**Background**

We sell drawing sets for children aged six and up. The next set needs a small toy school bus that drives by itself along a black line the child draws with the set's marker on white paper. It must work without an app, remote control or programming. We plan 200,000 buses a year.

**Goals**

- Follow a line 6.5 to 8 mm wide, through bends down to 50 mm radius at the line's middle.
- Drive at 60 mm/s or more on the straight with fresh cells.
- Run for 2 hours on one set of cells.
- Stop its wheels when lifted off the paper.
- Read at a glance as a yellow school bus with a bonnet.
- Cost no more than €4 at the factory, cells included.

**Constraints**

- Size: at most 85 mm long, 52 mm wide and 46 mm high, wheels included. Mass: at most 50 g with cells.
- Electrical rating: 3 V DC, 0.18 W when running. Use ordinary non-rechargeable cells that parents can buy in a shop.
- The cells must be replaceable, behind a cover that opens only with a tool. Its fastener must stay with the cover.
- The closed cover must withstand a 90 N pull at any edge that can be gripped, as in the toy tension test.
- A cell put in backwards, or a mix of old and new cells, must not lead to charging.
- A child's hand may press on the roof with 50 N. Children will also push the bus along and twist its driven wheels by hand. Neither may damage it.
- Use is indoors, on paper lying on a table or floor.

# The design

## What the line and the child ask

Two cases size the bus. One is the 50 mm bend with an 8 mm line. The other is a hand: 50 N on the roof, or fingers twisting a wheel that a small gear train drives. Driving loads are tiny. At about 40 g the bus weighs 0.4 N, roughly two thirds of it on the rear wheels.

Positions below run from the rear axle, with heights from the paper.

## Turning without steering

| Choice | Taken | Rejected, and why |
|---|---|---|
| Steering | One motor per rear wheel; stop one to turn | Steered front wheels: about 52° of lock in the tightest bend, plus an actuator |
| Nose support | Smooth skid | Load on the front wheels: they would scrub sideways at every correction |
| Cells | Four LR44, 8 g | Two AAA, about 23 g: the bus would reach some 55 g |
| Motor direction | Lengthwise, with worms | Crosswise, end to end: 2 × (12 + 5) = 34 mm in a 32 mm cabin |
| Control | Dual comparator | Microcontroller: adds programming to a €4 product |
| Cell access | Through the roof | Through the floor: gearbox and board fill it |

When one rear wheel stops, the bus pivots about it. The tread centres are 38.2 mm apart, so the middle of the axle turns on a 19.1 mm radius.

The optics sit 34.4 mm ahead of the axle. In a 50 mm bend the axle settles on √(50² − 34.4²) = 36.3 mm, well outside that minimum. The line then crosses the sensors at 43.5°, so 8 mm looks 8 / cos 43.5° = 11.0 mm wide. I space the two phototransistors 12 mm apart, which leaves 0.5 mm a side. A package soldered 0.35 mm off its place, for which its well has room, cuts that to 0.1 mm, and a detector sees a spot, not a point. The width of that spot has to be worked out before the spacing is final. A 10 mm line would cover both in this bend and stop the bus.

## Seeing black with two comparators

One infrared LED stands between the phototransistors, 3.5 mm above the paper, each part in its own black well. Over white, a comparator switches on the motor on that side. Over black, or in the air, too little light returns and the motor stops.

The reference is the voltage across the LED's 180 Ω resistor, and each detector works into 68 kΩ. The threshold is therefore 180 / 68,000 = 0.26% of the LED current, and it follows the light down as the cells fade.

## From 11,200 rpm to 72 mm/s

The motors are 6 × 12 mm coreless types. A single-start worm drives 20 teeth, then 9 drive 22 and 10 drive 25, all at module 0.3. The ratio is 20 × 22/9 × 25/10 = 122. At an estimated 11,200 rpm under load, the 15 mm wheels turn at 92 rpm, which gives 72 mm/s.

| Torque at one driven wheel | N mm |
|---|---|
| Needed to pivot: 0.04 N skid friction × 50.5 / 38.2 × 7.5 | 0.4 |
| Tyre slips: 0.13 N × 7.5 at a friction coefficient of 1 | 1.0 |
| Motor, rated: 0.03 × 122 × 28% estimated efficiency | 1.0 |
| Motor, peak | 3 |
| Clutch slips, estimated | 6 |

The worm's lead angle is 4.8°, so a wheel can't turn the motor backwards, and a twisting hand would load the teeth. The output gear therefore drives its half axle only through two moulded jaws on a 1.2 mm square. They click round above the motor's peak torque.

## A hand on the roof

With 50 N over the rear axle, each wheel would take 25 N at 7.3 mm outside its bearing. In a 1.5 mm axle that is 25 × 7.3 / 0.331 = 550 MPa, enough to bend low-carbon steel.

So the tyres are soft, and two heels under the chassis stand 0.6 mm above the paper. I estimate 10 N on a tyre squeezed that far, or about 220 MPa in the axle. The heels and the skid take the rest.

At the roof's side edge, 16 mm off the middle, this isn't enough. Over the rear axle the bus leans on the nearer heel, 10.3 mm out, and the tyre at 19.1 mm takes 50 × (16 − 10.3) / (19.1 − 10.3) = 32 N. That is about 710 MPa in its half axle, which would bend soft C10C. Near the windscreen the front wheel takes about 43 N, 8.5 mm outside the rib that keeps its axle down. A 1.5 mm axle would see some 1,100 MPa there; at 1.8 mm it is 43 × 8.5 / 0.573 = 640 MPa. So the front axle is 1.8 mm thick, and all three are of boron steel 23MnB4, hardened and tempered to a yield strength of 940 MPa.

The front axle levers against its far bearing, so the nearer rib takes 43 × (17.1 + 11.8) / (8.5 + 11.8) = 61 N. A plain rib of 3 × 1.1 mm, 14 mm long, would buckle at about 9 N if its foot could slip along the axle. Each rib is therefore a cross, 3.6 mm each way, which holds π² × 2,200 × 4.55 / (4 × 14²) = 126 N.

The body stands on two chassis towers. If one took all 50 N, its 7.2 mm² seat would see 7 MPa.

## A roof that is the battery door

The cells stand in a tray that fills an opening in the body's deck, in two stacks of two. Two roof hooks catch under the deck near the windscreen, and two ears on a rear tab catch under the rear wall. The roof slides back 5 mm to open. Its M2 screw only stops that slide, and a clip on the screw's neck keeps it with the roof.

For 90 N at the middle of the brow, which overhangs the hooks, each hook carries about 48 N, 2.7 mm from the middle of its neck. Bending and tension add up to about 15 MPa, low for ABS. A pull at the brow's corner levers the roof against the far wall, and the nearer hook takes 90 × (16 + 16) / (8.5 + 16) = 118 N. That is about 37 MPa before the notch's own peak, too near ABS's yield of some 40 MPa, so the hooks' necks must grow.

If a rear corner can be gripped, one ear takes about 90 N if the hooks hold the twist, and up to 90 × (16 + 16) / (4 + 16) = 144 N if the roof gives. On a root of 1.3 × 2.4 mm that is 29 to 46 MPa in shear, where ABS yields at some 23 MPa, so the ears must grow too.

Each stack feeds the rail through its own diode, so neither can charge the other. One stack holds 120 mAh, which at 60 mA leaves no reserve for 2 hours. Two stacks hold 240 mAh.

## Materials and processes at 200,000 a year

| Pieces | Material | Process | What it asks of the shape |
|---|---|---|---|
| Body, roof | ABS | Injection moulding with slides | 1.2 mm walls, draft |
| Chassis, lid, cell tray | ABS | Injection moulding; one slide in the chassis only | 1.1 to 1.3 mm walls; bearing slots open upward |
| Rear rims, front wheels, grille, headlamps | ABS | Injection moulding | Straight pull |
| Worms and gears | Acetal | Injection moulding | Gates sunk below the gears' thrust faces |
| Rear tyres | TPE | Injection moulding | Tread parted where its two rows meet |
| Half axles, front axle | Boron steel 23MnB4 | Cold heading, knurling, hardening, nickel plating | Half axles' collar and square formed from 1.5 mm wire; front axle cut from 1.8 mm |
| Cell contacts | Spring steel | Stamping, nickel plating | Tongue and barb from one 0.2 mm strip |
| Panes, number plate | PVC film | Die cutting | Flat recesses 0.3 mm deep |
| Motor pad | Foam | Die cutting | Flat |
| Board | FR4 | Etching and placing | Two copper sides |

The cost aim decides for film panes over moulded windows, and for one-piece front wheels. Motors, cells, gear pins, optics, switch, plugs and screws are bought.

## Wires, assembly and service

Eight wires end in three keyed plugs: four from the cell contacts and two from each motor. None crosses a moving joint.

1. Lower the axles, gears and motors into the chassis from above. Each shaft rests in its slots by itself.
2. Grease the teeth and screw the lid down. Press both rear wheels on at once, while the half axles butt together.
3. Drop in the front axle with its wheels, then screw down the board.
4. Stand the cell tray on the lid and push in the plugs.
5. Lower the body and drive two screws from below.
6. Load the cells over their pull ribbon and close the roof.

Changing cells takes one screw. Two more open the works.

## Check against the brief

| Target | Verdict |
|---|---|
| 85 × 52 × 46 mm | Met: 73.3 × 46 × 40.9 mm |
| 50 g | To be weighed; about 40 g estimated |
| 6.5 to 8 mm line, 50 mm bend | To be tested at both widths; at 8 mm 0.5 mm a side by geometry, 0.1 mm with a detector off its place |
| 60 mm/s | To be tested; 72 mm/s calculated |
| 2 hours | To be tested; 120 of a nominal 240 mAh, but 30 mA per stack is heavy for these cells |
| Stops when lifted | To be tested in bright rooms |
| 3 V, 0.18 W | To be tested; (8 + 25 + 25) mA × 3 V = 0.17 W |
| Reads as a yellow school bus | Met: bonnet, arches, grille, lamps and 14 panes |
| Shop-bought cells, tool-only cover, captive screw | Met: LR44 cells; one M2 screw with a clip |
| 90 N on the cover | Not met at the corners by calculation: hook necks and ears must grow, and the deck edge is still to be calculated. Then to be tested, above all at the roof's corners |
| No charging | Met: one diode per stack lets current only out; a reversed cell leaves its stack at 1.5 − 1.5 = 0 V |
| 50 N on the roof | To be tested, above all at the side edge: 710 MPa in a half axle and 640 MPa in the front axle, which yield at 940 MPa; bonnet above the front axle's ribs not calculated, which is due before release. Over the middle it rests on the tyre estimate |
| Pushing and twisting | To be tested; the clutch torque is an estimate |
| €4 | Not costed; the parts list has to be priced before tooling. Served by the comparator, film panes, one-piece front wheels and absence of steering |

Weak spots I accept:

- The spur meshes have little overlap, with estimated contact ratios of 1.17 and 1.07 when all play is taken up, so moulding accuracy matters.
- The cell wells aren't keyed. A reversed stack does no harm but gives no power.
- The motors must be the anticlockwise kind, or the bus runs backward.

design.py (build123d, millimetres) builds the pieces and their assembly, and ends with product, the parts list, where each made piece names the folder of its shop programs. Its other words: bodies: what moves as one, the first standing still; joins: how the copies of a body hold; joints: a tree, each at 0 in the pose drawn; flexible: thin and springy; couples: gears, screws, belts and cables; rolls: how it runs on the floor; cables: drawn only; order: each copy with the way it comes from, and how far; show: about six seconds of the product at work; along: threaded on before the wire is fixed; yearly: how many are made in a year; spec: the ratings, loads, sizes and flows of such a product; drives: what moves each axis. Part 1 of 2:

FILE: design.py
"""Line-following toy school bus. It drives toward -y; the origin is on the paper under the rear axle."""
import functools
import math

from build123d import *


YEARLY = 200_000
DRAFT = 1.0  # degrees on moulded walls
RIB_DRAFT = 0.6  # degrees on ribs, bosses and deep walls
WALL = 1.2  # body and roof
THIN = 1.1  # chassis, lid and tray
LEAD_IN = 0.3
PLAY = 0.2
SIDES = (1, -1)  # left, right

# Wheels
WHEELBASE = 46.7
REAR_D, REAR_WIDTH, REAR_INSIDE, REAR_LUGS = 15, 7.8, 15.2, 14
FRONT_D, FRONT_WIDTH, FRONT_INSIDE, FRONT_LUGS = 16.4, 5.8, 14.2, 15
TREAD_DEPTH, TREAD_GROOVE, TREAD_STAGGER, TYRE_SHOULDER = 0.6, 1.5, 2.4, 1.1  # the two rows of lugs meet TREAD_STAGGER from the inner face
RIM_D, RIM_HOLLOW, RIM_HOLLOW_DEPTH = 8.2, 5.6, 4.6
TYRE_STRETCH, RIM_FLANGE_D, RIM_FLANGE = 0.4, 9.8, 0.9  # the tyres are of Shore 40A
DISH_D, DISH_DEPTH, HUB_CAP_D, HUB_CAP_SUNK, DIMPLE_D, DIMPLE_DEPTH = 8.8, 1.3, 5.4, 0.2, 1.5, 0.9
HUB_D, HUB_INSIDE = 3.6, 12.1
AXLE_D, AXLE_POINT, AXLE_PRESS = 1.5, 0.2, 1.48  # the knurls bite into the press bores
FRONT_AXLE_D, FRONT_PRESS = 1.8, 1.78  # thicker, for a hand on the roof's edge near the windscreen
REAR_SLOT, FRONT_SLOT = 1.6, 2.0  # the axles' bearings
HALF_AXLE_START, HALF_AXLE_END, FRONT_AXLE = 0.1, 18.6, 35  # the half axles butt while the rims are pressed on
AXLE_Z, FRONT_Z = REAR_D / 2, FRONT_D / 2

# Body
CAB_HALF, CAB_FRONT, CAB_REAR, CAB_CORNER = 16, -43.3, 12.3, 1.1
SKIRT, EAVE = 6, 34.8
NOSE, NOSE_EDGE, COWL_BLEND = -60, 1.0, 1.0
# y, half width at the skirt, half width and height of the shoulder, height of the crown, shoulder radius
BONNET = [(NOSE, 15.1, 14.0, 20.9, 21.8, 2.6), (-51.5, 15.4, 14.1, 22.4, 24.4, 3.4), (-42.6, 15.7, 14.3, 23.5, 26.2, 4.2)]
ARCH_Z, ARCH_R, ARCH_ROOT, ARCH_LEAN, ARCH_EDGE, ARCH_BLEND = 7.7, 9.5, 13.5, 5, 0.8, 0.5
ARCHES = [(0, 11.9, 18.8), (-WHEELBASE, 11.5, 18.1)]  # y, outer radius at the root, x of the lip
SILL_OUT, SILL_TOP, SILL_EDGE = 17.3, 8.5, 0.8
FILM = 0.3  # panes and number plate
PANE, PANE_PITCH, PANE_FIRST, PANE_Z, PANES = (9.1, 7.5), 10.25, -36.1, 28.8, 5
REAR_PANE_X = 9.9
SCREEN, SCREEN_X, SCREEN_Z = (12.5, 4.8), 7.45, 30.1
PANE_CORNER, PANE_GAP, GRILLE_GAP = 0.5, 0.2, 0.1
GRILLE, GRILLE_Z, GRILLE_THICK, GRILLE_SUNK = (16.2, 6.4), 16, 1.0, 0.5
GRILLE_FRAME, GRILLE_PROUD = 0.6, 0.3
MESH_PITCH, MESH_CELL, MESH_DEPTH = 1.4, 0.9, 0.16
LAMP_D, LAMP_X, LAMP_Z, LAMP_HIGH = 3.5, 11.3, 17.7, 0.7
TRIM_PEG, TRIM_PEG_LONG, GRILLE_PEG_X, GLUE_GAP = 1.8, 1.5, 5, 0.06
DECK = 25.1  # underside of the deck that closes the works off from the cells
KEEPER_X, KEEPER, KEEPER_FOOT = 8, (3.6, 1.1), 0.5  # cross-shaped ribs that close the front axle's slots; only the lengthwise web reaches down to the axle
SIGN, SIGN_HIGH, SIGN_OFF = (4, 0.9), 0.3, 3.2  # plus and minus on the deck, at the ends of each well

# Roof
ROOF_OVER, BROW, ROOF_TOP, ROOF_CROWN = 0.3, 0.8, 40.7, 2.7
ROOF_LEAN, ROOF_SHOULDER, ROOF_TAIL, BROW_EDGE = 0.7, 3.4, 1.8, 0.5
ROOF_DROP, ROOF_DROP_RUN = 0.7, 6  # the crown falls toward the brow
ROOF_RIBS, ROOF_RIB_D, ROOF_RIB_HIGH, ROOF_RIB_ENDS = (-12.6, -6.5, 0, 6.5, 12.6), 0.9, 0.2, (-37, 6)
# Two hooks and the tab's ears hold the roof down against the 90 N of the toy tension test; the screw only keeps it from sliding back
HOOK_X, HOOK_Y, HOOK, HOOK_RIB = 8.5, -41.8, (6, 6.5), 1.4  # two blades and a web between them
HOOK_BITE, HOOK_TOE, HOOK_ROUND = 1.8, 3.2, 0.4
ROOF_SLIDE = 5  # it draws the screw's tip clear of the body
TAB_HALF, TAB_FRONT, TAB_EAR, ROOF_SCREW_Z = 3.3, 9.5, (1.2, 2.4), 30.6
EAR_FRONT = CAB_REAR - WALL - LEAD_IN
GUIDE_YS, GUIDE_DOWN = (-30, 4), 1.5  # ribs that centre the roof between the walls

# Fasteners
TAP_D, TAP_LONG, TAP_HEAD, TAP_HEAD_HIGH, TAP_PILOT, TAP_CLEAR, BOSS_D = 1.7, 5, 3.2, 1.4, 1.35, 1.9, 3.6
M2_D, M2_LONG, M2_HEAD, M2_HEAD_HIGH, M2_CLEAR = 2, 6, 4, 1.6, 2.2  # ISO 7045
NUT_FLATS, NUT_HIGH = 4, 1.6  # ISO 4032
NECK_D, NECK_LONG = 1.5, 3.8  # the roof screw leaves its nut before its thread meets the clip
CLIP_D, CLIP_THICK, CLIP_MOUTH = 4, 0.4, 1.28  # DIN 6799, for a groove of 1.5
M2_HEAD_ROOM = M2_HEAD + 2 * PLAY
ROOF_SCREW_Y = CAB_REAR - M2_HEAD_HIGH
NUT_Y = ROOF_SCREW_Y - NECK_LONG
TOWERS = [(-52.8, 15.6), (8.1, 18)]  # y and top of the two towers that the body is screwed to
TOWER_D, WELL_D, PEG_D, PEG_HIGH = 5.4, 3.5, 1.4, 1.8

# Chassis
BUMPER_HALF, BUMPER_FRONT, BUMPER_BACK, BUMPER_LOW, BUMPER_TOP = 15.7, -60.7, -58.4, 5, 10.3
BUMPER_THICK, BUMPER_GROOVE_Z, BUMPER_GROOVE, BUMPER_CORNER = 1.6, 7.3, (0.5, 0.3), 1.0
PLATE, PLATE_Z = (10.6, 2.6), 8.85
BELLY, TUB_HALF, WAIST_HALF, WAIST_FRONT, TUB_REAR, RAMP_Y = 2.2, 11.8, 14.5, -35.9, 10.9, -53
SKID_Y, SKID_D = -WHEELBASE, 4
HEEL_X, HEEL_D, HEEL_Z = 10.3, 2.8, 0.6  # under a hand the tyres give and the heels land, which spares axles and teeth
GUSSET = 3.4  # behind the bumper's ends
CHEEK, CHEEK_TOP = 3.9, 9.4
FLOOR = BELLY + THIN
SPLIT = AXLE_Z + REAR_SLOT / 2  # the shafts lie wholly in the chassis' slots, which the lid closes

# Gearing, 122 to 1 on each side
MODULE, PRESSURE, SHIFT = 0.3, 20, 0.5
THINNING, WORM_THINNING = 0.03, 0.05  # off each tooth and off the worm's thread: backlash 0.06 between spur gears; 0.04 at the worm, 0.06 with its wheel's play
FORMS = {"worm wheel": (0, 1, 1.2), "pinion": (SHIFT, 0.8, 1.3), "wheel": (-SHIFT, 1.1, 1.2)}  # shift, addendum, dedendum; with all play taken up the contact ratios are 1.17 and 1.07
ROOT_GAP = 0.24  # the teeth of the shifted wheels flare toward it
WORM_WHEEL, FIRST_PINION, SECOND_WHEEL, SECOND_PINION, OUTPUT_WHEEL = 20, 9, 22, 10, 25  # a pinion of 8 would leave too thin a rim to mould
WORM_PITCH_D, WORM_LONG, WORM_BORE = 3.6, 4.5, 0.79  # one start, right hand, lead angle 4.8 degrees; the shaft's knurl, 0.88 over its crests, bites into the bore
WORM_GEAR_X = (3.45, 5.15, 7.1)  # wheel, shank, pinion
SECOND_GEAR_X = (5.9, 7.6)  # pinion, wheel; the pinion stays clear of the worm wheel's teeth with all end play taken up
OUTPUT_GEAR_X = (1.4, 5.65, 7.15, 8.75)  # jaws, wheel, hub, end
TEETH_END, THRUST, WHEEL_BOSS_D, PINION_BOSS_D = 9.05, 0.2, 5, 2.1  # a low boss on each end of the compound gears keeps their teeth off the blocks
GEARS_OUTSIDE = TEETH_END + THRUST
SHANK_D, OUTPUT_HUB_D, OUTPUT_BORE = 3.6, 3.1, 1.55
GATE_DIMPLE, GATE_SUNK, GATE_R = 1.1, 0.4, 1.6  # each gear's gate lies in a dimple, under its thrust face
# Overload clutch: the output gear's two jaws grip a square on the half axle and click round at about 6 N mm; the motor gives 3 at most, and the teeth bear 25
JAW, JAW_GAP, JAW_PAD = (4.8, 1.05), 1.12, 1.1  # wide and thick; gap at the root, which widens to 1.17 at the pads
SQUARE, SQUARE_X, JOURNAL_D, JOURNAL_SLOT, COLLAR_D = 1.2, (1.35, 2.8), 1, 1.06, 2.6
PIN_D, PIN_LONG, PIN_INSIDE, PIN_SLOT, PIN_BORE = 1, 10, 0.6, 0.98, 1.05  # ISO 2338; the slots pinch the pins
PIN_BLOCK, AXLE_BLOCK, MIDDLE_HALF, SADDLE, PIN_TONGUE = 3.2, 3.8, 1.9, 2.2, 0.8
SECOND_Y = -MODULE * (SECOND_PINION + OUTPUT_WHEEL) / 2
WORM_Y = SECOND_Y - MODULE * (FIRST_PINION + SECOND_WHEEL) / 2
RATIO = WORM_WHEEL * SECOND_WHEEL / FIRST_PINION * OUTPUT_WHEEL / SECOND_PINION

# Motors and gearbox lid
MOTOR_D, MOTOR_LONG, MOTOR_SHAFT, MOTOR_SHAFT_OUT, MOTOR_NOSE, MOTOR_CAP = 6, 12, 0.8, 5, 2.2, 0.4
MOTOR_FACE, MOTOR_SEAT, MOTOR_STOP_D = -13.1, 6.05, 4.8
MOTOR_RPM = 11_200  # on the straight, with fresh cells
PAD, PAD_THICK, PAD_SQUEEZED, PAD_Y = (14, 7), 1.5, 1, -19.5  # foam that presses both motors into their cradles
MOTOR_X = (WORM_GEAR_X[0] + WORM_GEAR_X[1]) / 2
MOTOR_Z = AXLE_Z + (MODULE * WORM_WHEEL + WORM_PITCH_D) / 2
MOTOR_END = MOTOR_FACE - MOTOR_LONG
BOX_FRONT, BOX_REAR, BOX_TOP = -14.8, 5.2, 12.9
HOOD_HALF, HOOD_FRONT, HOOD_REAR = 8.9, -26.3, -5.6
HOOD_TOP = MOTOR_Z + MOTOR_D / 2 + PAD_SQUEEZED + THIN
CRADLE_HALF, CRADLE_OPEN, LEAD_GUIDE = 7.5, 1.2, 2.6
LID_SCREW, LID_PEG = (10.8, -17.8), (8, 7.1)

# Cells and tray
CELL_D, CELL_HIGH, CELL_CAP_D, CELL_CAN_HIGH, CELL_WELL = 11.6, 5.4, 9, 4.7, 11.9  # IEC LR44
CELLS_Y, DIVIDER, CONTACT_ROOM = -4.5, 1.2, 1.2
RIBBON, RIBBON_WIDE, RIBBON_GLUED, RIBBON_TAIL = 0.1, 6, 5, 16  # a pull on its tail lifts both stacks out
CELL_X, CELL_Z = (CELL_WELL + DIVIDER) / 2, DECK + RIBBON + CELL_D / 2
BAY_HALF, BAY_LONG = CELL_WELL + DIVIDER / 2, 2 * (CELL_HIGH + CONTACT_ROOM)
TRAY_WALL, TRAY_FLANGE, TRAY_SIDE_TOP, TRAY_END_TOP, TRAY_LEG = 1.3, 0.6, 31.6, 36.8, (9, -1.5)
STRIP, CONTACT_HALF, CONTACT_HIGH, CONTACT_BEND_R = 0.2, 4, 11.6, 0.8
TONGUE, TONGUE_SLOT, TONGUE_ROOT, TONGUE_ANGLE, TONGUE_TIP, TIP_ANGLE, TONGUE_FREE = 4, 0.5, 1.2, 9, 0.75, 54, 8  # tongue and frame spring together, and press cells of 5.0 to 5.4 with 0.8 to 1.4 N; the tip meets the wall before it can be overbent
TAIL, TAIL_LONG, TAIL_SLOT, TAIL_HOLE = 3.4, 7, 0.35, 1.5
BARB, BARB_LONG, BARB_SLOT, BARB_ANGLE = 1.2, 3, 0.4, 9

# Board and what stands on it
BOARD, BOARD_THICK, BOARD_Y, BOARD_Z, BOARD_CORNER = (24, 18), 1, -35.6, 8.7, 1
BOARD_SCREW, BOARD_PEG_X = (9, -41.6), 10.2
EYE_Y, EYE_X, EYE_D, EYE_HIGH, EYE_FLANGE_D, EYE_FLANGE = -34.4, 6, 3, 5.2, 3.8, 1  # T-1 packages
EYE_WELL, EYE_SEAT, EYE_FUNNEL, EYE_TUBE = 3.8, 4.6, 1, 6.8  # room for a package that is soldered 0.35 off its place
LED_FLARE, LEAD_PITCH, LEAD, LEAD_HOLE = 7, 2.54, 0.5, 0.9
SWITCH_Y, SWITCH, SWITCH_PITCH, LEVER, LEVER_OUT, SWITCH_TRAVEL = -40.9, (8.5, 3.7, 3.5), 2.5, (2, 1.5), 4, 2
SOCKET_Y, SOCKET_X, MOTOR_POLES, SUPPLY_POLES = -29.3, 8.8, 2, 4
SOCKET, SOCKET_DEEP, PLUG, PLUG_HIGH, PLUG_PITCH = (2, 2.9, 4.25), 2.95, (1, 1.9), 5, 1  # JST SH, 6.3 high when mated; widths over that of the poles
PLUG_GRIP = (2, 2.8, 0.8)
WIRE = 0.55  # 32 AWG over its sleeve
BOARD_TOP = BOARD_Z + BOARD_THICK

UP = (Align.CENTER, Align.CENTER, Align.MIN)
DOWN = (Align.CENTER, Align.CENTER, Align.MAX)


def drafted(plan, z0, z1, angle=RIB_DRAFT):
    """A plan at z0, raised or sunk to z1; it narrows on the way, or widens if the angle is negative."""
    with BuildPart() as prism:
        with BuildSketch(Plane.XY.offset(z0)):
            add(plan)
        extrude(amount=z1 - z0)
        if angle:
            draft(prism.faces() - prism.faces().filter_by(Axis.Z), Plane((0, 0, z0), z_dir=(0, 0, z1 - z0)), angle)
    return prism.part


def block(x0, x1, y0, y1, z0, z1, angle=RIB_DRAFT, corner=0):
    """A drafted rib or pocket."""
    with BuildSketch() as plan:
        with Locations(((x0 + x1) / 2, (y0 + y1) / 2)):
            Rectangle(abs(x1 - x0), abs(y1 - y0))
        if corner:
            fillet(plan.vertices(), corner)
    return drafted(plan.sketch, z0, z1, angle)


def post(x, y, d, z0, z1, angle=RIB_DRAFT, tip=0, mouth=0):
    """A drafted boss, peg or core pin, d across at z0, with a chamfered tip or a flared mouth."""
    way, r = math.copysign(1, z1 - z0), d / 2
    end = r - abs(z1 - z0) * math.tan(math.radians(angle))
    start = [(r + mouth, z0), (r, z0 + way * mouth)] if mouth else [(r, z0)]
    finish = [(end, z1 - way * tip), (end - tip, z1)] if tip else [(end, z1)]
    return Pos(x, y) * turned([(0, z0), *start, *finish, (0, z1)])


def turned(outline, rounds=()):
    """A solid of revolution about z from (r, z) corners; rounds: (corner, radius)."""
    with BuildPart() as solid:
        with BuildSketch(Plane.XZ) as section:
            with BuildLine():
                Polyline(*outline, close=True)
            make_face()
            for corner, radius in rounds:
                fillet(section.vertices().sort_by_distance(corner)[0], radius)
        revolve(axis=Axis.Z)
    return solid.part


def bore_y(x, z, d, y0, y1):
    return Solid.make_cylinder(d / 2, y1 - y0, Plane((x, y0, z), z_dir=(0, 1, 0)))


def pair(*shapes):
    """The shapes on the left, and their mirror images on the right."""
    return [*shapes, *(shape.mirror(Plane.YZ) for shape in shapes)]


def across(y):
    """The plane across the bus at y; it faces forward."""
    return Plane((0, y, 0), x_dir=(1, 0, 0), z_dir=(0, -1, 0))


def crowned(y, half, foot, shoulder_half, shoulder, crown, radius, inset=0):
    """A section of bonnet or roof: leaning sides, round shoulders and an arched top."""
    half, shoulder_half, shoulder, crown = half - inset, shoulder_half - inset, shoulder - inset * 0.9, crown - inset
    with BuildSketch(across(y)) as section:
        with BuildLine():
            Polyline((-shoulder_half, shoulder), (-half, foot), (half, foot), (shoulder_half, shoulder))
            ThreePointArc((shoulder_half, shoulder), (0, crown), (-shoulder_half, shoulder))
        make_face()
        fillet(section.vertices().group_by(Axis.Y)[-1], radius - inset)
    return section.sketch


# ---------------------------------------------------------------- body and roof

def cabin(inset, z0, z1, angle=0):
    return block(inset - CAB_HALF, CAB_HALF - inset, CAB_FRONT + inset, CAB_REAR - inset, z0, z1, angle, max(CAB_CORNER - inset, 0.4))


def bonnet(inset=0):
    """The bonnet, or with an inset the room in it, which runs on into the cabin."""
    shifts = (inset, inset, 1.5 * inset)
    with BuildPart() as shell:
        loft([crowned(y + shift, half, SKIRT - inset, *rest, inset * 1.08) for (y, half, *rest), shift in zip(BONNET, shifts)])
        if inset:
            add(block(-CAB_HALF, CAB_HALF, NOSE + inset + 0.05, 0, SKIRT - inset, EAVE), mode=Mode.INTERSECT)
        else:
            fillet(shell.faces().sort_by(Axis.Y)[0].edges().filter_by(lambda e: e.center().Z > SKIRT + 1), NOSE_EDGE)
    return shell.part


def arch(y, radius, x0, x1, lean=0, edge=0):
    """A wheel arch or its opening: a half round on straight legs."""
    with BuildPart() as shape:
        with BuildSketch(Plane.YZ.offset(x0)):
            with Locations((y, ARCH_Z - radius)):
                SlotCenterToCenter(2 * radius, 2 * radius, rotation=90)
        extrude(amount=x1 - x0, taper=lean)
        if edge:
            fillet(shape.faces().sort_by(Axis.X)[-1].edges(), edge)
        split(bisect_by=Plane.XY.offset(SKIRT if edge else SKIRT - 1))
    return shape.part


def roof_section(y, inset=0, foot=EAVE):
    half, front = CAB_HALF + ROOF_OVER, CAB_FRONT - BROW
    top = ROOF_TOP - ROOF_DROP * max(1 - (y - front) / ROOF_DROP_RUN, 0) ** 2
    return crowned(y, half, foot, half - ROOF_LEAN, top - ROOF_CROWN, top, ROOF_SHOULDER, inset)


@functools.cache
def roof_form(inset=0):
    """The roof, or with an inset the room under it, which is open under the brow."""
    front, foot = CAB_FRONT - BROW, EAVE - inset
    with BuildPart() as form:
        extrude(roof_section(front + ROOF_DROP_RUN, inset, foot), CAB_REAR + ROOF_OVER - inset - front - ROOF_DROP_RUN, dir=(0, 1, 0))
        draft(form.faces().sort_by(Axis.Y)[-1], Plane.XY.offset(EAVE), 2 * DRAFT)
        fillet(form.faces().sort_by(Axis.Y)[-1].edges().filter_by(lambda e: e.center().Z > foot + 0.1), ROOF_TAIL - inset)
        loft([roof_section(front + ROOF_DROP_RUN * k / 2, inset, foot) for k in range(3)])
        if not inset:
            fillet(form.faces().sort_by(Axis.Y)[0].edges().filter_by(lambda e: e.center().Z > foot + 0.1), BROW_EDGE)
    return form.part


def pane_places():
    """Where the side and rear panes lie: on the floor of their recesses, facing out."""
    sides = [Plane((s * (CAB_HALF - FILM), PANE_FIRST + k * PANE_PITCH, PANE_Z), x_dir=(0, s, 0), z_dir=(s, 0, 0)) for s in SIDES for k in range(PANES)]
    rear = [Plane((s * REAR_PANE_X, CAB_REAR - FILM, PANE_Z), x_dir=(-1, 0, 0), z_dir=(0, 1, 0)) for s in SIDES]
    return [plane.location for plane in sides + rear]


def facing_front(x, y, z):
    return Location((x, y, z), (90, 0, 0))


def screen_places():
    return [facing_front(s * SCREEN_X, CAB_FRONT + FILM, SCREEN_Z) for s in SIDES]


def panel(size, thick, gap=0):
    """A flat piece with round corners, or with a gap its recess."""
    with BuildPart() as flat:
        with BuildSketch():
            RectangleRounded(size[0] + 2 * gap, size[1] + 2 * gap, PANE_CORNER + gap)
        extrude(amount=thick)
    return flat.part


def tab_ears(y0, y1, play=0):
    """The foot of the roof's tab, whose ears slide under the rear wall; with play, the room for it."""
    half, foot = TAB_HALF + TAB_EAR[0] + play, DECK + WALL + PLAY
    return block(-half, half, y0, y1, foot - play, foot + TAB_EAR[1] + play, 0)


def roof_screw_way(y0, y1):
    """Through the nut's block, from the back: a recess for the clip, a funnel and the screw's hole."""
    r, recess, floor = M2_CLEAR / 2, CLIP_D / 2 + 2 * PLAY, TAB_FRONT - CLIP_THICK - PLAY
    return rearward(0, 0, ROOF_SCREW_Z) * turned([(0, y0), (r, y0), (r, floor - 2 * LEAD_IN), (r + 2 * LEAD_IN, floor), (recess, floor), (recess, y1), (0, y1)])


@functools.cache
def make_body():
    deck_top = DECK + WALL
    with BuildPart() as body:
        # The bonnet blends into the cabin, and is cut back over the bumper
        add([bonnet(), cabin(0, SKIRT, EAVE)])
        fillet(body.edges(Select.NEW), COWL_BLEND)
        add(block(-CAB_HALF, CAB_HALF, NOSE - 1, -WHEELBASE - ARCH_R - 0.8, 0, BUMPER_TOP, 0), mode=Mode.SUBTRACT)
        # Arches, blended into the sides, and the sills between them
        for y, radius, lip in ARCHES:
            add(pair(arch(y, radius, ARCH_ROOT, lip, ARCH_LEAN, ARCH_EDGE)))
            fillet(body.edges(Select.NEW).filter_by(lambda e: abs(e.center().X) > ARCH_ROOT + 0.1 and abs(e.center().Z - BUMPER_TOP) > 0.01), ARCH_BLEND)
        with BuildSketch(across(-ARCH_R)) as sill:
            with BuildLine():
                Polyline((CAB_HALF - 0.5, SKIRT), (SILL_OUT, SKIRT), (SILL_OUT, SILL_TOP - 0.4), (CAB_HALF - 0.5, SILL_TOP), close=True)
            make_face()
            fillet(sill.vertices().group_by(Axis.X)[-1].sort_by(Axis.Y)[-1], SILL_EDGE)
            mirror(about=Plane.YZ)
        extrude(amount=WHEELBASE - 2 * ARCH_R)
        # The windscreen wall rises into the arch of the brow
        with BuildPart():
            extrude(roof_section(CAB_FRONT - BROW, WALL + 0.1, EAVE - WALL), BROW + WALL, dir=(0, 1, 0))
            add(cabin(0, EAVE - 1, ROOF_TOP), mode=Mode.INTERSECT)
        # Rooms under and over the deck
        add([cabin(WALL, SKIRT, DECK, RIB_DRAFT), bonnet(WALL), cabin(WALL, ROOF_TOP, deck_top, RIB_DRAFT)], mode=Mode.SUBTRACT)
        for y, _, lip in ARCHES:
            add(pair(arch(y, ARCH_R, TUB_HALF, lip + 1)), mode=Mode.SUBTRACT)
        # Recesses for the panes
        add([place * panel(PANE, 2 * FILM, PANE_GAP) for place in pane_places()], mode=Mode.SUBTRACT)
        add([place * panel(SCREEN, 2 * FILM, PANE_GAP) for place in screen_places()], mode=Mode.SUBTRACT)
        # Grille frame, and the seats of grille and headlamps
        add(facing_front(0, NOSE + 0.1, GRILLE_Z) * panel(GRILLE, GRILLE_PROUD + 0.1, GRILLE_FRAME))
        add(facing_front(0, NOSE + GRILLE_SUNK, GRILLE_Z) * panel(GRILLE, 2, GRILLE_GAP), mode=Mode.SUBTRACT)
        for x, z in ((GRILLE_PEG_X, GRILLE_Z), (LAMP_X, LAMP_Z)):
            add(pair(bore_y(x, z, TRIM_PEG + GLUE_GAP, NOSE - 1, NOSE + 2)), mode=Mode.SUBTRACT)
        # Screw bosses and axle keepers
        (front_y, front_z), (rear_y, rear_z) = TOWERS
        with BuildPart():
            add(post(0, front_y, BOSS_D, front_z, DECK, -RIB_DRAFT))
            add(pair(block(KEEPER_X - KEEPER[1] / 2, KEEPER_X + KEEPER[1] / 2, -WHEELBASE - KEEPER[0] / 2, -WHEELBASE + KEEPER[0] / 2, FRONT_Z + FRONT_SLOT / 2, DECK, -RIB_DRAFT),
                     block(KEEPER_X - KEEPER[0] / 2, KEEPER_X + KEEPER[0] / 2, -WHEELBASE - KEEPER[1] / 2, -WHEELBASE + KEEPER[1] / 2, FRONT_Z + FRONT_SLOT / 2 + KEEPER_FOOT, DECK, -RIB_DRAFT)))
            add(bonnet(WALL / 2), mode=Mode.INTERSECT)
        add(post(0, rear_y, BOSS_D, rear_z, DECK + 0.5, -RIB_DRAFT))
        for y, z in TOWERS:
            add(post(0, y, TAP_PILOT, z, z + 6.5, 0, mouth=LEAD_IN), mode=Mode.SUBTRACT)
        # Openings in the deck for the cell tray and the roof's hooks
        half, long = BAY_HALF + TRAY_WALL + PLAY, BAY_LONG / 2 + TRAY_WALL + PLAY
        add(block(-half, half, CELLS_Y - long, CELLS_Y + long, DECK - 1, deck_top + 1, 0, 0.5), mode=Mode.SUBTRACT)
        slot = HOOK[0] / 2
        add(pair(block(HOOK_X - slot, HOOK_X + slot, HOOK_Y + HOOK_BITE, HOOK_Y + HOOK[1] + ROOF_SLIDE + PLAY, DECK - 1, deck_top + 1, 0, 0.2)), mode=Mode.SUBTRACT)
        # Polarity signs: plus ahead of each well, minus behind it
        for way, turns in ((-1, (0, 90)), (1, (0,))):
            with BuildSketch(mode=Mode.PRIVATE) as sign:
                with Locations((CELL_X, CELLS_Y + way * (long + SIGN_OFF))):
                    for turn in turns:
                        Rectangle(*SIGN, rotation=turn)
            add(pair(drafted(sign.sketch, deck_top, deck_top + SIGN_HIGH, 10)))
        # Notch for the roof's tab and its ears, and the pocket of its nut
        add([block(-TAB_HALF - PLAY, TAB_HALF + PLAY, TAB_FRONT, CAB_REAR + 1, EAVE + 1, deck_top, RIB_DRAFT), tab_ears(TAB_FRONT, CAB_REAR + 1, PLAY)], mode=Mode.SUBTRACT)
        nut_half, nut_front, pocket_top = NUT_FLATS / 2 + 0.04, NUT_Y - NUT_HIGH - 0.15, ROOF_SCREW_Z + 3.2
        add(block(-nut_half - THIN, nut_half + THIN, nut_front - THIN, TAB_FRONT, deck_top, pocket_top))
        with BuildPart(mode=Mode.SUBTRACT):
            corner = nut_half / math.cos(math.radians(30))
            with BuildSketch(across(NUT_Y + 1)):
                Polygon((0, ROOF_SCREW_Z - corner), (2 * nut_half, ROOF_SCREW_Z), (2 * nut_half, pocket_top), (-2 * nut_half, pocket_top), (-2 * nut_half, ROOF_SCREW_Z), align=None)
            extrude(amount=NUT_HIGH + 2)
            add(block(-nut_half, nut_half, nut_front, NUT_Y, ROOF_SCREW_Z - corner - 0.1, pocket_top, -RIB_DRAFT), mode=Mode.INTERSECT)
        add(roof_screw_way(nut_front - THIN - 0.1, TAB_FRONT + 1), mode=Mode.SUBTRACT)
    return body.part


def hook_notch():
    """The room that the deck's edge takes in a hook, with a lead-in on the toe and round corners."""
    toe, top, end = DECK - 0.15, DECK + WALL + PLAY, HOOK_Y + HOOK_BITE + HOOK_ROUND
    with BuildPart() as notch:
        with BuildSketch(Plane.YZ) as side:
            Polygon((CAB_FRONT, toe - LEAD_IN), (HOOK_Y, toe - LEAD_IN), (HOOK_Y + 2 * LEAD_IN, toe), (end, toe), (end, top), (CAB_FRONT, top), align=None)
            fillet(side.vertices().group_by(Axis.X)[-1], HOOK_ROUND)
        extrude(amount=CAB_HALF, both=True)
    return notch.part


@functools.cache
def make_roof():
    with BuildPart() as roof:
        add(roof_form())
        # Lengthwise ribs
        section = roof_section(0).face()
        for x in ROOF_RIBS:
            top = (section & Edge.make_line((x, 0, EAVE - 1), (x, 0, ROOF_TOP + 1))).bounding_box().max.Z
            r, long = ROOF_RIB_D / 2, ROOF_RIB_ENDS[1] - ROOF_RIB_ENDS[0]
            bead = turned([(0, 0), (r, 0), (r, long), (0, long)], [((r, 0), r - 0.1), ((r, long), r - 0.1)])
            add(Location((x, ROOF_RIB_ENDS[1], top + ROOF_RIB_HIGH - r), (90, 0, 0)) * Rot(0, 0, -90) * bead)
        add(roof_form(WALL), mode=Mode.SUBTRACT)
        # Hooks with their cross rib, cell keepers, guides and tab, all hanging from the ceiling
        with BuildPart():
            left, right, web, inside = HOOK_X + HOOK[0] / 2, HOOK_X - HOOK[0] / 2, HOOK_Y + HOOK_BITE + 0.1, CAB_HALF - WALL - PLAY
            add(pair(*(block(x, x + HOOK_RIB, HOOK_Y, HOOK_Y + HOOK[1], ROOF_TOP, DECK - HOOK_TOE) for x in (right, left - HOOK_RIB)),
                     block(right + HOOK_RIB / 2, left - HOOK_RIB / 2, web, web + HOOK_RIB, ROOF_TOP, DECK - HOOK_TOE)))
            add(block(-CAB_HALF, CAB_HALF, web, web + HOOK_RIB, ROOF_TOP, EAVE + 0.6))
            add(pair(block(CELL_X - 0.5, CELL_X + 0.5, CELLS_Y - CELL_HIGH + 1, CELLS_Y + CELL_HIGH - 1.6, CELL_Z + CELL_D / 2 + RIBBON + PLAY, ROOF_TOP, -RIB_DRAFT)))
            for y in GUIDE_YS:
                add(pair(block(inside - 1.5, inside, y - 0.45, y + 0.45, EAVE - GUIDE_DOWN, ROOF_TOP, -RIB_DRAFT)))
            add(block(-TAB_HALF, TAB_HALF, TAB_FRONT - 0.05, CAB_REAR, ROOF_TOP, DECK + WALL + PLAY))
            add(block(-TAB_HALF - TAB_EAR[0], TAB_HALF + TAB_EAR[0], EAR_FRONT, CAB_REAR - PLAY, EAVE, ROOF_TOP, -RIB_DRAFT))  # over the ears, so that the core draws out
            with BuildPart(mode=Mode.INTERSECT):
                add([roof_form(WALL / 2), block(-CAB_HALF, CAB_HALF, CAB_FRONT, CAB_REAR + 1, 0, EAVE + 0.5, 0)])
        add(tab_ears(EAR_FRONT, CAB_REAR - PLAY))
        add(hook_notch(), mode=Mode.SUBTRACT)
        add([bore_y(0, ROOF_SCREW_Z, M2_CLEAR, NUT_Y, CAB_REAR), bore_y(0, ROOF_SCREW_Z, M2_HEAD_ROOM, ROOF_SCREW_Y, CAB_REAR + 1)], mode=Mode.SUBTRACT)
    return roof.part


def make_side_pane():
    return panel(PANE, FILM)


def make_windscreen_pane():
    return panel(SCREEN, FILM)


def make_number_plate():
    return panel(PLATE, FILM)


def make_grille():
    columns, rows = (int((size - 0.6) / MESH_PITCH) for size in GRILLE)
    with BuildPart() as grille:
        add(panel(GRILLE, GRILLE_THICK))
        # A mesh of shallow diamonds
        diamond = block(-MESH_CELL / 2, MESH_CELL / 2, -MESH_CELL / 2, MESH_CELL / 2, GRILLE_THICK, GRILLE_THICK - MESH_DEPTH, 62)
        for fewer in (0, 1):
            with GridLocations(MESH_PITCH, MESH_PITCH, columns - fewer, rows - fewer):
                add(diamond, rotation=(0, 0, 45), mode=Mode.SUBTRACT)
        add(pair(post(GRILLE_PEG_X, 0, TRIM_PEG, 0, -TRIM_PEG_LONG, 0, tip=LEAD_IN)))
    return grille.part


def make_headlamp():
    with BuildPart() as lamp:
        with BuildSketch(Plane.XZ):
            with BuildLine():
                Polyline((0, LAMP_HIGH), (0, 0), (LAMP_D / 2, 0), (LAMP_D / 2, LAMP_HIGH / 2))
                TangentArc((0, LAMP_HIGH), (LAMP_D / 2, LAMP_HIGH / 2), tangent=(1, 0))
            make_face()
        revolve(axis=Axis.Z)
        add(post(0, 0, TRIM_PEG, 0, -TRIM_PEG_LONG, 0, tip=LEAD_IN))
    return lamp.part


# ---------------------------------------------------------------- chassis, lid and tray

def tub(inset, top=SPLIT):
    """The chassis' tub, wide between the wheels and rising under the nose; with an inset, the room in it."""
    front = BUMPER_FRONT + BUMPER_THICK - (0.5 if inset < THIN else 0)
    with BuildSketch() as plan:
        for half, y0, y1 in ((TUB_HALF, front, TUB_REAR - inset), (WAIST_HALF, WAIST_FRONT + inset, BOX_FRONT + THIN - inset)):
            with Locations((0, (y0 + y1) / 2)):
                Rectangle(2 * (half - inset), y1 - y0)
    with BuildPart() as form:
        with BuildSketch(Plane.YZ):
            with BuildLine():
                Polyline((front - 1, top), (front - 1, BUMPER_LOW + inset), (BUMPER_BACK, BUMPER_LOW + inset), (RAMP_Y + inset / 4, BELLY + inset), (TUB_REAR + 1, BELLY + inset), (TUB_REAR + 1, top), close=True)
            make_face()
        extrude(amount=CAB_HALF, both=True)
        add(drafted(plan.sketch, top, 0, DRAFT), mode=Mode.INTERSECT)
    return form.part


def bearing_block(x0, x1, y, wide, z0, z1):
    """The chamfers at z0 lead a gear in between two of them."""
    with BuildPart() as rib:
        add(block(x0, x1, y - wide / 2, y + wide / 2, z0, z1, -RIB_DRAFT))
        chamfer(rib.edges().filter_by(Axis.Y).filter_by_position(Axis.Z, z0 - 0.1, z0 + 0.1), LEAD_IN)
    return rib.part


def bearing_ribs(far):
    """The gearbox's blocks and their spine, from the split to the height far: the same in chassis and lid."""
    side, outer = TUB_HALF - THIN / 2, GEARS_OUTSIDE + PLAY
    shafts = ((WORM_Y, PIN_BLOCK, MIDDLE_HALF), (SECOND_Y, PIN_BLOCK, MIDDLE_HALF), (0, AXLE_BLOCK, OUTPUT_GEAR_X[0] - PLAY))
    blocks = [bearing_block(x0, x1, y, wide, SPLIT, far) for y, wide, inner in shafts for x0, x1 in ((-side, -outer), (-inner, inner), (outer, side))]
    return [*blocks, block(-THIN / 2, THIN / 2, WORM_Y, BOX_REAR - THIN / 2, SPLIT, far, -RIB_DRAFT)]


def shaft_slot(y, wide, x0, x1):
    """A bearing that is open upward: a round bottom, straight flanks and a flared mouth."""
    r, mouth = wide / 2, SPLIT - LEAD_IN
    with BuildPart() as slot:
        with BuildSketch(Plane.YZ.offset(x0)):
            with BuildLine():
                Polyline((y - r, AXLE_Z), (y - r, mouth), (y - r - LEAD_IN, SPLIT), (y + r + LEAD_IN, SPLIT), (y + r, mouth), (y + r, AXLE_Z))
                ThreePointArc((y + r, AXLE_Z), (y, AXLE_Z - r), (y - r, AXLE_Z))
            make_face()
        extrude(amount=x1 - x0)
    return slot.part


def shaft_slots():
    pins = [shaft_slot(y, PIN_SLOT, PIN_INSIDE - PLAY, PIN_INSIDE + PIN_LONG + PLAY) for y in (WORM_Y, SECOND_Y)]
    return [*pair(*pins, shaft_slot(0, REAR_SLOT, GEARS_OUTSIDE, TUB_HALF + 1)), shaft_slot(0, JOURNAL_SLOT, -OUTPUT_GEAR_X[0], OUTPUT_GEAR_X[0])]


def shaft_tongues():
    """What reaches from the lid into the slots, and keeps the pins and the axles' inner ends down."""
    half, pin_top, tip = PIN_TONGUE / 2, AXLE_Z + PIN_D / 2, OUTPUT_GEAR_X[0] - PLAY - LEAD_IN
    spans = ((PIN_INSIDE, MIDDLE_HALF - LEAD_IN), (GEARS_OUTSIDE + PLAY + LEAD_IN, PIN_INSIDE + PIN_LONG))
    pins = [block(x0, x1, y - half, y + half, SPLIT, pin_top, 5) for y in (WORM_Y, SECOND_Y) for x0, x1 in spans]
    return [*pair(*pins), block(-tip, tip, -half, half, SPLIT, AXLE_Z + JOURNAL_SLOT / 2, 5)]


def motor_seats(play=0):
    """Each can lies on the bottom of its seat, with its worm at the true centre distance."""
    return pair(bore_y(MOTOR_X, MOTOR_Z + (MOTOR_SEAT - MOTOR_D) / 2, MOTOR_SEAT + play, MOTOR_END - PLAY, MOTOR_FACE + 0.05))


@functools.cache
def make_chassis():
    root = FLOOR - THIN / 2
    with BuildPart() as chassis:
        # Bumper: two bars that turn back at the corners, with a recess for the plate
        with BuildSketch(Plane.XY.offset(BUMPER_LOW)) as bar:
            with Locations((0, BUMPER_FRONT)):
                Rectangle(2 * BUMPER_HALF, BUMPER_BACK - BUMPER_FRONT, align=(Align.CENTER, Align.MIN))
            fillet(bar.vertices().group_by(Axis.Y)[0], BUMPER_CORNER)
            with Locations((0, BUMPER_FRONT + BUMPER_THICK)):
                Rectangle(2 * (BUMPER_HALF - BUMPER_THICK), BUMPER_THICK, align=(Align.CENTER, Align.MIN), mode=Mode.SUBTRACT)
        extrude(amount=BUMPER_TOP - BUMPER_LOW)
        for face in (chassis.faces().sort_by(Axis.Z)[0], chassis.faces().sort_by(Axis.Z)[-1]):
            fillet(face.edges().filter_by(lambda e: e.center().Y < BUMPER_FRONT + 0.1), 0.4)
        with Locations((0, BUMPER_FRONT, BUMPER_GROOVE_Z)):
            Box(2 * BUMPER_HALF, 2 * BUMPER_GROOVE[1], BUMPER_GROOVE[0], mode=Mode.SUBTRACT)
        with Locations((0, BUMPER_FRONT, BUMPER_GROOVE_Z)):
            Box(PLATE[0] + 2 * PANE_GAP, 2 * FILM, BUMPER_TOP, align=UP, mode=Mode.SUBTRACT)
        # Tub, gussets, heels and skid
        with BuildSketch(mode=Mode.PRIVATE) as gusset:
            back, wing = BUMPER_FRONT + BUMPER_THICK - 0.2, BUMPER_HALF - BUMPER_THICK + 0.2
            Polygon((TUB_HALF - 0.3, back), (wing, back), (wing, back + 0.4), (TUB_HALF - 0.3, back + GUSSET), align=None)
        add(tub(0))
        add(pair(drafted(gusset.sketch, SPLIT, SPLIT - THIN, 0), post(HEEL_X, 0, HEEL_D, root, HEEL_Z, 5, tip=0.4)))
        add(tub(THIN), mode=Mode.SUBTRACT)
        add(Pos(0, SKID_Y) * turned([(0, 0), (SKID_D / 2 - 0.3, 0), (SKID_D / 2, root), (0, root)], [((SKID_D / 2 - 0.3, 0), 1.4)]))
        add(post(0, SKID_Y, SKID_D - 2 * THIN, FLOOR, THIN + 0.1, 3, tip=LEAD_IN), mode=Mode.SUBTRACT)
        # Lower half of the gearbox, the motors' cradles and their end stop
        side = TUB_HALF - THIN / 2
        add(bearing_ribs(root))
        for y, face in ((WORM_Y, WORM_GEAR_X[0]), (SECOND_Y, SECOND_GEAR_X[0])):  # saddles under the pins keep the gears in their planes
            add(bearing_block(THRUST + PLAY - face, face - THRUST - PLAY, y, SADDLE, AXLE_Z, root))
        add([block(-side, side, y, y + THIN - 0.1, SPLIT, root, -DRAFT) for y in (BOX_FRONT, BOX_REAR - THIN + 0.1)])
        for y0, y1 in ((BOX_FRONT - 0.3, BOX_FRONT + THIN + 0.1), (HOOD_FRONT, MOTOR_END + THIN)):
            add(block(-CRADLE_HALF, CRADLE_HALF, y0, y1, MOTOR_Z - CRADLE_OPEN, root, -RIB_DRAFT))
        add(shaft_slots() + motor_seats(), mode=Mode.SUBTRACT)
        # Bosses and pegs of the lid
        add(pair(post(*LID_SCREW, BOSS_D, SPLIT, root, -RIB_DRAFT), post(*LID_PEG, PEG_D, SPLIT, SPLIT + PEG_HIGH, tip=LEAD_IN),
                 block(LID_SCREW[0], WAIST_HALF - THIN / 2, LID_SCREW[1] - 0.45, LID_SCREW[1] + 0.45, SPLIT, root, -RIB_DRAFT),
                 block(LID_PEG[0] - 0.8, LID_PEG[0] + 0.8, BOX_REAR - THIN / 2, TUB_REAR - THIN / 2, SPLIT, root, -RIB_DRAFT)))
        add(pair(post(*LID_SCREW, TAP_PILOT, SPLIT, FLOOR - 0.3, mouth=LEAD_IN)), mode=Mode.SUBTRACT)
        # Sensor wells, the board's seats and the switch's opening
        add([post(x, EYE_Y, EYE_TUBE, BOARD_Z, root, -RIB_DRAFT) for x in (0, EYE_X, -EYE_X)])
        add(block(-TUB_HALF, TUB_HALF, EYE_Y - 1.1, EYE_Y + 1.1, BOARD_Z, root, -RIB_DRAFT))
        add(pair(post(BOARD_PEG_X, EYE_Y, PEG_D, BOARD_Z, BOARD_Z + PEG_HIGH, tip=LEAD_IN), post(*BOARD_SCREW, BOSS_D + 0.2, BOARD_Z, root, -RIB_DRAFT)))
        add(pair(post(*BOARD_SCREW, TAP_PILOT, BOARD_Z, FLOOR, mouth=LEAD_IN)), mode=Mode.SUBTRACT)
        r, seat, step = EYE_WELL / 2, EYE_SEAT / 2, BOARD_Z - EYE_FLANGE - 0.1
        for x, mouth in ((0, LED_FLARE / 2), (EYE_X, r + 0.1), (-EYE_X, r + 0.1)):
            well = [(0, BELLY), (mouth, BELLY), (r, BELLY + mouth - r), (r + 0.05, step - EYE_FUNNEL), (seat, step), (seat + 0.02, BOARD_Z - LEAD_IN), (seat + PLAY, BOARD_Z), (0, BOARD_Z)]
            add(Pos(x, EYE_Y) * turned(well), mode=Mode.SUBTRACT)
        with Locations((0, SWITCH_Y, FLOOR)):
            Box(LEVER[0] + SWITCH_TRAVEL + 1, LEVER[1] + 1, THIN, align=DOWN, mode=Mode.SUBTRACT)
        # Cheeks with the front axle's slots
        add(pair(block(TUB_HALF - THIN, TUB_HALF, -WHEELBASE - CHEEK / 2, -WHEELBASE + CHEEK / 2, SPLIT, CHEEK_TOP)))
        with BuildSketch(Plane.YZ):
            with Locations((-WHEELBASE, FRONT_Z + 1)):
                SlotCenterToCenter(2, FRONT_SLOT, rotation=90)
            with Locations((-WHEELBASE, CHEEK_TOP + FRONT_SLOT / 2)):
                RegularPolygon(FRONT_SLOT + LEAD_IN, 4)
        extrude(amount=TUB_HALF + 1, both=True, mode=Mode.SUBTRACT)
        # Towers for the body's screws
        front_tower, rear_tower = (post(0, y, TOWER_D, top, root, -RIB_DRAFT) for y, top in TOWERS)
        add([front_tower & tub(THIN / 2, DECK), rear_tower, block(-2.2, 2.2, BOX_REAR - THIN / 2, TUB_REAR - THIN / 2, SPLIT, root, -RIB_DRAFT)])
        for y, top in TOWERS:
            add([post(0, y, WELL_D, top - THIN, BELLY - 1, -RIB_DRAFT), post(0, y, TAP_CLEAR, top, top - THIN, 0)], mode=Mode.SUBTRACT)
    return chassis.part


def lid_form(inset):
    """The lid's box over the gears and its hood over worms and motors; with an inset, the room in them."""
    with BuildPart() as form:
        for half, y0, y1, top in ((TUB_HALF, BOX_FRONT, BOX_REAR, BOX_TOP), (HOOD_HALF, HOOD_FRONT, HOOD_REAR, HOOD_TOP)):
            add(block(inset - half, half - inset, y0 + inset, y1 - inset, SPLIT, top - inset, RIB_DRAFT, max(1.2 - inset, 0.2)))
        if not inset:
            fillet(form.faces().sort_by(Axis.Z)[-1].edges(), 0.8)
    return form.part


@functools.cache
def make_gearbox_lid():
    with BuildPart() as lid:
        add(lid_form(0))
        # Ears for the screws and the pegs
        (sx, sy), (px, py) = LID_SCREW, LID_PEG
        add(pair(block(HOOD_HALF - 1, sx + 2.1, sy - 2.4, BOX_FRONT + 0.9, SPLIT, SPLIT + THIN, corner=0.8), block(px - 1.8, px + 1.8, BOX_REAR - 0.9, py + 1.8, SPLIT, SPLIT + THIN, corner=0.8)))
        add(lid_form(THIN), mode=Mode.SUBTRACT)
        add(pair(post(sx, sy, TAP_CLEAR, SPLIT, SPLIT + THIN, 0), post(px, py, PEG_D + 0.1, SPLIT, SPLIT + THIN, 0, mouth=LEAD_IN)), mode=Mode.SUBTRACT)
        # Caps of the bearings, and upper halves of the motors' cradles
        with BuildPart():
            add(bearing_ribs(HOOD_TOP))
            add([block(-HOOD_HALF, HOOD_HALF, y0, y1, MOTOR_Z + CRADLE_OPEN / 2, HOOD_TOP, -RIB_DRAFT) for y0, y1 in ((BOX_FRONT, MOTOR_FACE + 0.8), (HOOD_FRONT, MOTOR_END + THIN))])
            add(lid_form(THIN / 2), mode=Mode.INTERSECT)
        add(shaft_tongues())
        add(motor_seats(PLAY) + pair(bore_y(MOTOR_X, MOTOR_Z, MOTOR_STOP_D, MOTOR_FACE, MOTOR_FACE + 1)), mode=Mode.SUBTRACT)
        # The end wall stops short of the chassis' motor stop, and guides the leads
        add(block(THIN - HOOD_HALF, HOOD_HALF - THIN, HOOD_FRONT - 1, MOTOR_END + 0.5, SPLIT, MOTOR_Z + CRADLE_OPEN / 2), mode=Mode.SUBTRACT)
        add(pair(bore_y(MOTOR_X, MOTOR_Z + CRADLE_OPEN / 2, LEAD_GUIDE, HOOD_FRONT - 1, MOTOR_END)), mode=Mode.SUBTRACT)
        # Pegs for the tray, whose legs hold the lid's rear down
        add(pair(post(*TRAY_LEG, PEG_D + 0.2, BOX_TOP, BOX_TOP + PEG_HIGH + 0.7, tip=LEAD_IN)))
    return lid.part


def make_motor_pad():
    return panel(PAD, PAD_THICK)


@functools.cache
def make_cell_tray():
    half, y0, y1 = BAY_HALF + TRAY_WALL, CELLS_Y - BAY_LONG / 2, CELLS_Y + BAY_LONG / 2
    with BuildPart() as tray:
        add(block(-half - TRAY_FLANGE, half + TRAY_FLANGE, y0 - TRAY_WALL - TRAY_FLANGE, y1 + TRAY_WALL + TRAY_FLANGE, DECK, DECK - THIN, DRAFT, 1))
        add(block(-half, half, y0 - TRAY_WALL, y1 + TRAY_WALL, DECK, TRAY_END_TOP, corner=0.8))
        chamfer(tray.faces().sort_by(Axis.Z)[-1].edges(), LEAD_IN)
        add(block(-BAY_HALF, BAY_HALF, y0, y1, DECK, TRAY_END_TOP, -RIB_DRAFT), mode=Mode.SUBTRACT)
        # Low sides, for the ribbon to run over
        add(pair(block(CELL_X + CONTACT_HALF + 0.4, half + 1, y0 - 2, y1 + 2, TRAY_SIDE_TOP, TRAY_END_TOP, -DRAFT)), mode=Mode.SUBTRACT)
        add(block(-DIVIDER / 2, DIVIDER / 2, y0 + 1.6, y1 - 1.6, DECK, TRAY_SIDE_TOP))
        # Slots for the contacts' tails, and hollow legs that stand on the lid's pegs
        add(pair(*(block(CELL_X - TAIL / 2 - 0.1, CELL_X + TAIL / 2 + 0.1, y, y + way * TAIL_SLOT, DECK, DECK - THIN, 0) for y, way in ((y0, 1), (y1, -1)))), mode=Mode.SUBTRACT)
        add(pair(post(*TRAY_LEG, BOSS_D, BOX_TOP, DECK - THIN, -RIB_DRAFT)))
        add(pair(post(*TRAY_LEG, PEG_D + 0.3, BOX_TOP, DECK, -RIB_DRAFT, mouth=LEAD_IN)), mode=Mode.SUBTRACT)
    return tray.part


# ---------------------------------------------------------------- wheels and axles; z runs outward along the axle

def tread(diameter, width, lugs):
    """Two staggered rows of grooves that open toward the shoulders."""
    floor, half = diameter / 2 - TREAD_DEPTH, TREAD_GROOVE / 2
    with BuildSketch() as groove:
        Polygon((floor, -half + 0.15), (floor + 1, -half - 0.1), (floor + 1, half + 0.1), (floor, half - 0.15), align=None)
    rows = [drafted(groove.sketch, TREAD_STAGGER, end, -DRAFT) for end in (width + 0.1, -0.1)]
    return [Rot(0, 0, k * 180 / lugs) * rows[k % 2] for k in range(2 * lugs)]


def axle_socket(z0, z1, d=AXLE_PRESS):
    return post(0, 0, d, z0, z1, 0, mouth=LEAD_IN)

@functools.cache
def make_rear_tyre():
    r, bore = REAR_D / 2, (RIM_D - TYRE_STRETCH) / 2
    edge = r - REAR_WIDTH / 2 * math.tan(math.radians(DRAFT))
    with BuildPart() as tyre:
        add(turned([(bore + LEAD_IN, 0), (edge, 0), (r, TREAD_STAGGER), (edge, REAR_WIDTH), (bore + LEAD_IN, REAR_WIDTH), (bore + 0.06, REAR_WIDTH - LEAD_IN), (bore, TREAD_STAGGER), (bore + 0.04, LEAD_IN)],
                   [((edge, 0), TYRE_SHOULDER), ((edge, REAR_WIDTH), TYRE_SHOULDER)]))
        add(tread(REAR_D, REAR_WIDTH, REAR_LUGS), mode=Mode.SUBTRACT)
    return tyre.part


@functools.cache
def make_rear_rim():
    r, hollow, hub, floor = RIM_D / 2, RIM_HOLLOW / 2, HUB_D / 2, REAR_WIDTH - RIM_HOLLOW_DEPTH
    inside, seat = HUB_INSIDE - REAR_INSIDE, HALF_AXLE_END - REAR_INSIDE
    with BuildPart() as rim:
        add(turned([(0, inside), (hub - 0.1, inside), (hub, floor - WALL), (hollow + 0.1, floor - WALL), (hollow + 0.2, -RIM_FLANGE), (RIM_FLANGE_D / 2, -RIM_FLANGE), (RIM_FLANGE_D / 2, 0),
                    (r + 0.04, 0), (r - 0.04, REAR_WIDTH - LEAD_IN), (r - LEAD_IN, REAR_WIDTH), (hollow + 0.05, REAR_WIDTH), (hollow - 0.05, floor), (hub - 0.2, floor), (hub - 0.4, seat + THIN), (0, seat + THIN)]))
        add(axle_socket(inside, seat), mode=Mode.SUBTRACT)
    return rim.part


@functools.cache
def make_front_wheel():
    r, w, hub = FRONT_D / 2, FRONT_WIDTH, (HUB_D + FRONT_AXLE_D - AXLE_D) / 2
    edge, back, inside = r - w / 2 * math.tan(math.radians(DRAFT)), r - TREAD_DEPTH - WALL, HUB_INSIDE - FRONT_INSIDE
    dish, cap, web = DISH_D / 2, HUB_CAP_D / 2, w - DISH_DEPTH - WALL
    with BuildPart() as wheel:
        add(turned([(0, inside), (hub - 0.1, inside), (hub, web), (back - 0.1, web), (back, 0), (edge, 0), (r, TREAD_STAGGER), (edge, w), (dish, w), (dish - 0.2, w - DISH_DEPTH), (cap + 0.2, w - DISH_DEPTH),
                    (cap, w - HUB_CAP_SUNK), (DIMPLE_D / 2, w - HUB_CAP_SUNK), (DIMPLE_D / 2 - 0.2, w - DIMPLE_DEPTH), (0, w - DIMPLE_DEPTH)],
                   [((edge, 0), TYRE_SHOULDER / 2), ((edge, w), TYRE_SHOULDER), ((dish, w), 0.3), ((cap, w - HUB_CAP_SUNK), 0.4)]))
        add(tread(FRONT_D, w, FRONT_LUGS), mode=Mode.SUBTRACT)
        add(axle_socket(inside, FRONT_AXLE / 2 - FRONT_INSIDE, FRONT_PRESS), mode=Mode.SUBTRACT)
    return wheel.part


def wire_pin(d, long, point):
    with BuildPart() as pin:
        Cylinder(d / 2, long, align=UP)
        chamfer(pin.edges().filter_by(GeomType.CIRCLE), point)
    return pin.part


def half_axle_outline():
    """From the middle of the bus outward: journal, the cone that spreads the jaws, the gear's seat, the collar that keeps the wheel on, and the shank."""
    r, tip, end = AXLE_D / 2, JOURNAL_D / 2, OUTPUT_GEAR_X[-1]
    ring = [(r, end), (COLLAR_D / 2, end), (COLLAR_D / 2, GEARS_OUTSIDE), (r, GEARS_OUTSIDE)]
    return [(0, HALF_AXLE_START), (tip - 0.1, HALF_AXLE_START), (tip, HALF_AXLE_START + 0.1), (tip, SQUARE_X[0]), (r, SQUARE_X[0] + LEAD_IN), *ring,
            (r, HALF_AXLE_END - AXLE_POINT), (r - AXLE_POINT, HALF_AXLE_END), (0, HALF_AXLE_END)]


@functools.cache
def make_half_axle():  # square between the output gear's jaws, knurled under the rim
    with BuildPart() as axle:
        add(turned(half_axle_outline()))
        with BuildSketch(Plane.XY.offset(SQUARE_X[0])):
            Circle(AXLE_D)
            Rectangle(SQUARE, SQUARE, mode=Mode.SUBTRACT)
        extrude(amount=SQUARE_X[1] - SQUARE_X[0], mode=Mode.SUBTRACT)
    return axle.part


def make_front_axle():  # knurled under the wheels
    return wire_pin(FRONT_AXLE_D, FRONT_AXLE, AXLE_POINT)


def make_gear_pin():
    return wire_pin(PIN_D, PIN_LONG, 0.1)


# ---------------------------------------------------------------- gears; z is the distance from the bus's middle

def teeth(count, form, gap_ahead=False):
    """An involute outline with a tooth centred on +y, or a gap centred on -y."""
    angle, (shift, addendum, dedendum) = math.radians(PRESSURE), FORMS[form]
    pitch = MODULE * count / 2
    base, root, tip = pitch * math.cos(angle), pitch + (shift - dedendum) * MODULE, pitch + (shift + addendum) * MODULE
    involute = lambda r: math.tan(a := math.acos(min(base / r, 1))) - a
    half = lambda r: (math.pi / 2 + 2 * shift * math.tan(angle) - THINNING / MODULE) / count + involute(pitch) - involute(r)
    polar = lambda r, a: (r * math.cos(a), r * math.sin(a))
    step, flank = 2 * math.pi / count, (base, (base + tip) / 2, tip)
    foot = (step - ROOT_GAP / root) / 2 if shift < 0 else half(base)
    with BuildSketch() as outline:
        with BuildLine():
            for k in range(count):
                middle = math.pi / 2 + (k + gap_ahead * (count + 1) / 2) * step
                for way in (-1, 1):
                    Line(polar(root, middle + way * foot), polar(base, middle + way * half(base)))
                    ThreePointArc(*(polar(r, middle + way * half(r)) for r in flank))
                Line(polar(tip, middle - half(tip)), polar(tip, middle + half(tip)))
                Line(polar(root, middle + foot), polar(root, middle + step - foot))
        make_face()
    return outline.sketch


def gear_bore(d, z0, z1):
    return turned([(0, z0), (d / 2 + 0.15, z0), (d / 2, z0 + 0.15), (d / 2, z1), (0, z1)])


def gate_dimple(z, way):
    return post(GATE_R, 0, GATE_DIMPLE, z, z + way * GATE_SUNK, 10)


@functools.cache
def make_worm_gear():
    wheel, shank, pinion = WORM_GEAR_X
    with BuildPart() as gear:
        add([drafted(teeth(WORM_WHEEL, "worm wheel"), wheel, shank, 0), post(0, 0, SHANK_D, shank, pinion), drafted(teeth(FIRST_PINION, "pinion"), pinion, TEETH_END, 0)])
        add([post(0, 0, WHEEL_BOSS_D, wheel, wheel - THRUST, 10), post(0, 0, PINION_BOSS_D, TEETH_END, GEARS_OUTSIDE, 10)])
        add([gear_bore(PIN_BORE, wheel - THRUST, GEARS_OUTSIDE), gate_dimple(wheel - THRUST, 1)], mode=Mode.SUBTRACT)
    return gear.part


@functools.cache
def make_second_gear():
    pinion, wheel = SECOND_GEAR_X
    with BuildPart() as gear:
        add([drafted(teeth(SECOND_PINION, "pinion"), pinion, wheel, 0), drafted(teeth(SECOND_WHEEL, "wheel", gap_ahead=True), wheel, TEETH_END, 0)])
        add([post(0, 0, PINION_BOSS_D, pinion, pinion - THRUST, 10), post(0, 0, WHEEL_BOSS_D, TEETH_END, GEARS_OUTSIDE, 10)])
        add([gear_bore(PIN_BORE, pinion - THRUST, GEARS_OUTSIDE), gate_dimple(GEARS_OUTSIDE, -1)], mode=Mode.SUBTRACT)
    return gear.part


def output_bore():
    """The seat on the axle; it ends in a cone at the jaws' pads."""
    r, pad, end = OUTPUT_BORE / 2, OUTPUT_GEAR_X[0] + JAW_PAD, OUTPUT_GEAR_X[-1]
    return turned([(0, pad), (r - LEAD_IN, pad), (r, pad + LEAD_IN), (r, end - 0.15), (r + 0.15, end), (0, end)])


@functools.cache
def make_output_gear():
    tips, wheel, hub, end = OUTPUT_GEAR_X
    with BuildPart() as gear:
        add([drafted(teeth(OUTPUT_WHEEL, "wheel", gap_ahead=True), wheel, hub, 0), post(0, 0, OUTPUT_HUB_D, hub, end, DRAFT)])
        add(pair(block(JAW_GAP / 2, JAW_GAP / 2 + JAW[1], -JAW[0] / 2, JAW[0] / 2, wheel, tips, 0.5)))
        add(output_bore(), mode=Mode.SUBTRACT)
        # The gate's notch, in the end that turns with the axle's collar
        add(block(0, OUTPUT_HUB_D, -GATE_DIMPLE / 2, GATE_DIMPLE / 2, end, end - GATE_SUNK, 10), mode=Mode.SUBTRACT)
    return gear.part
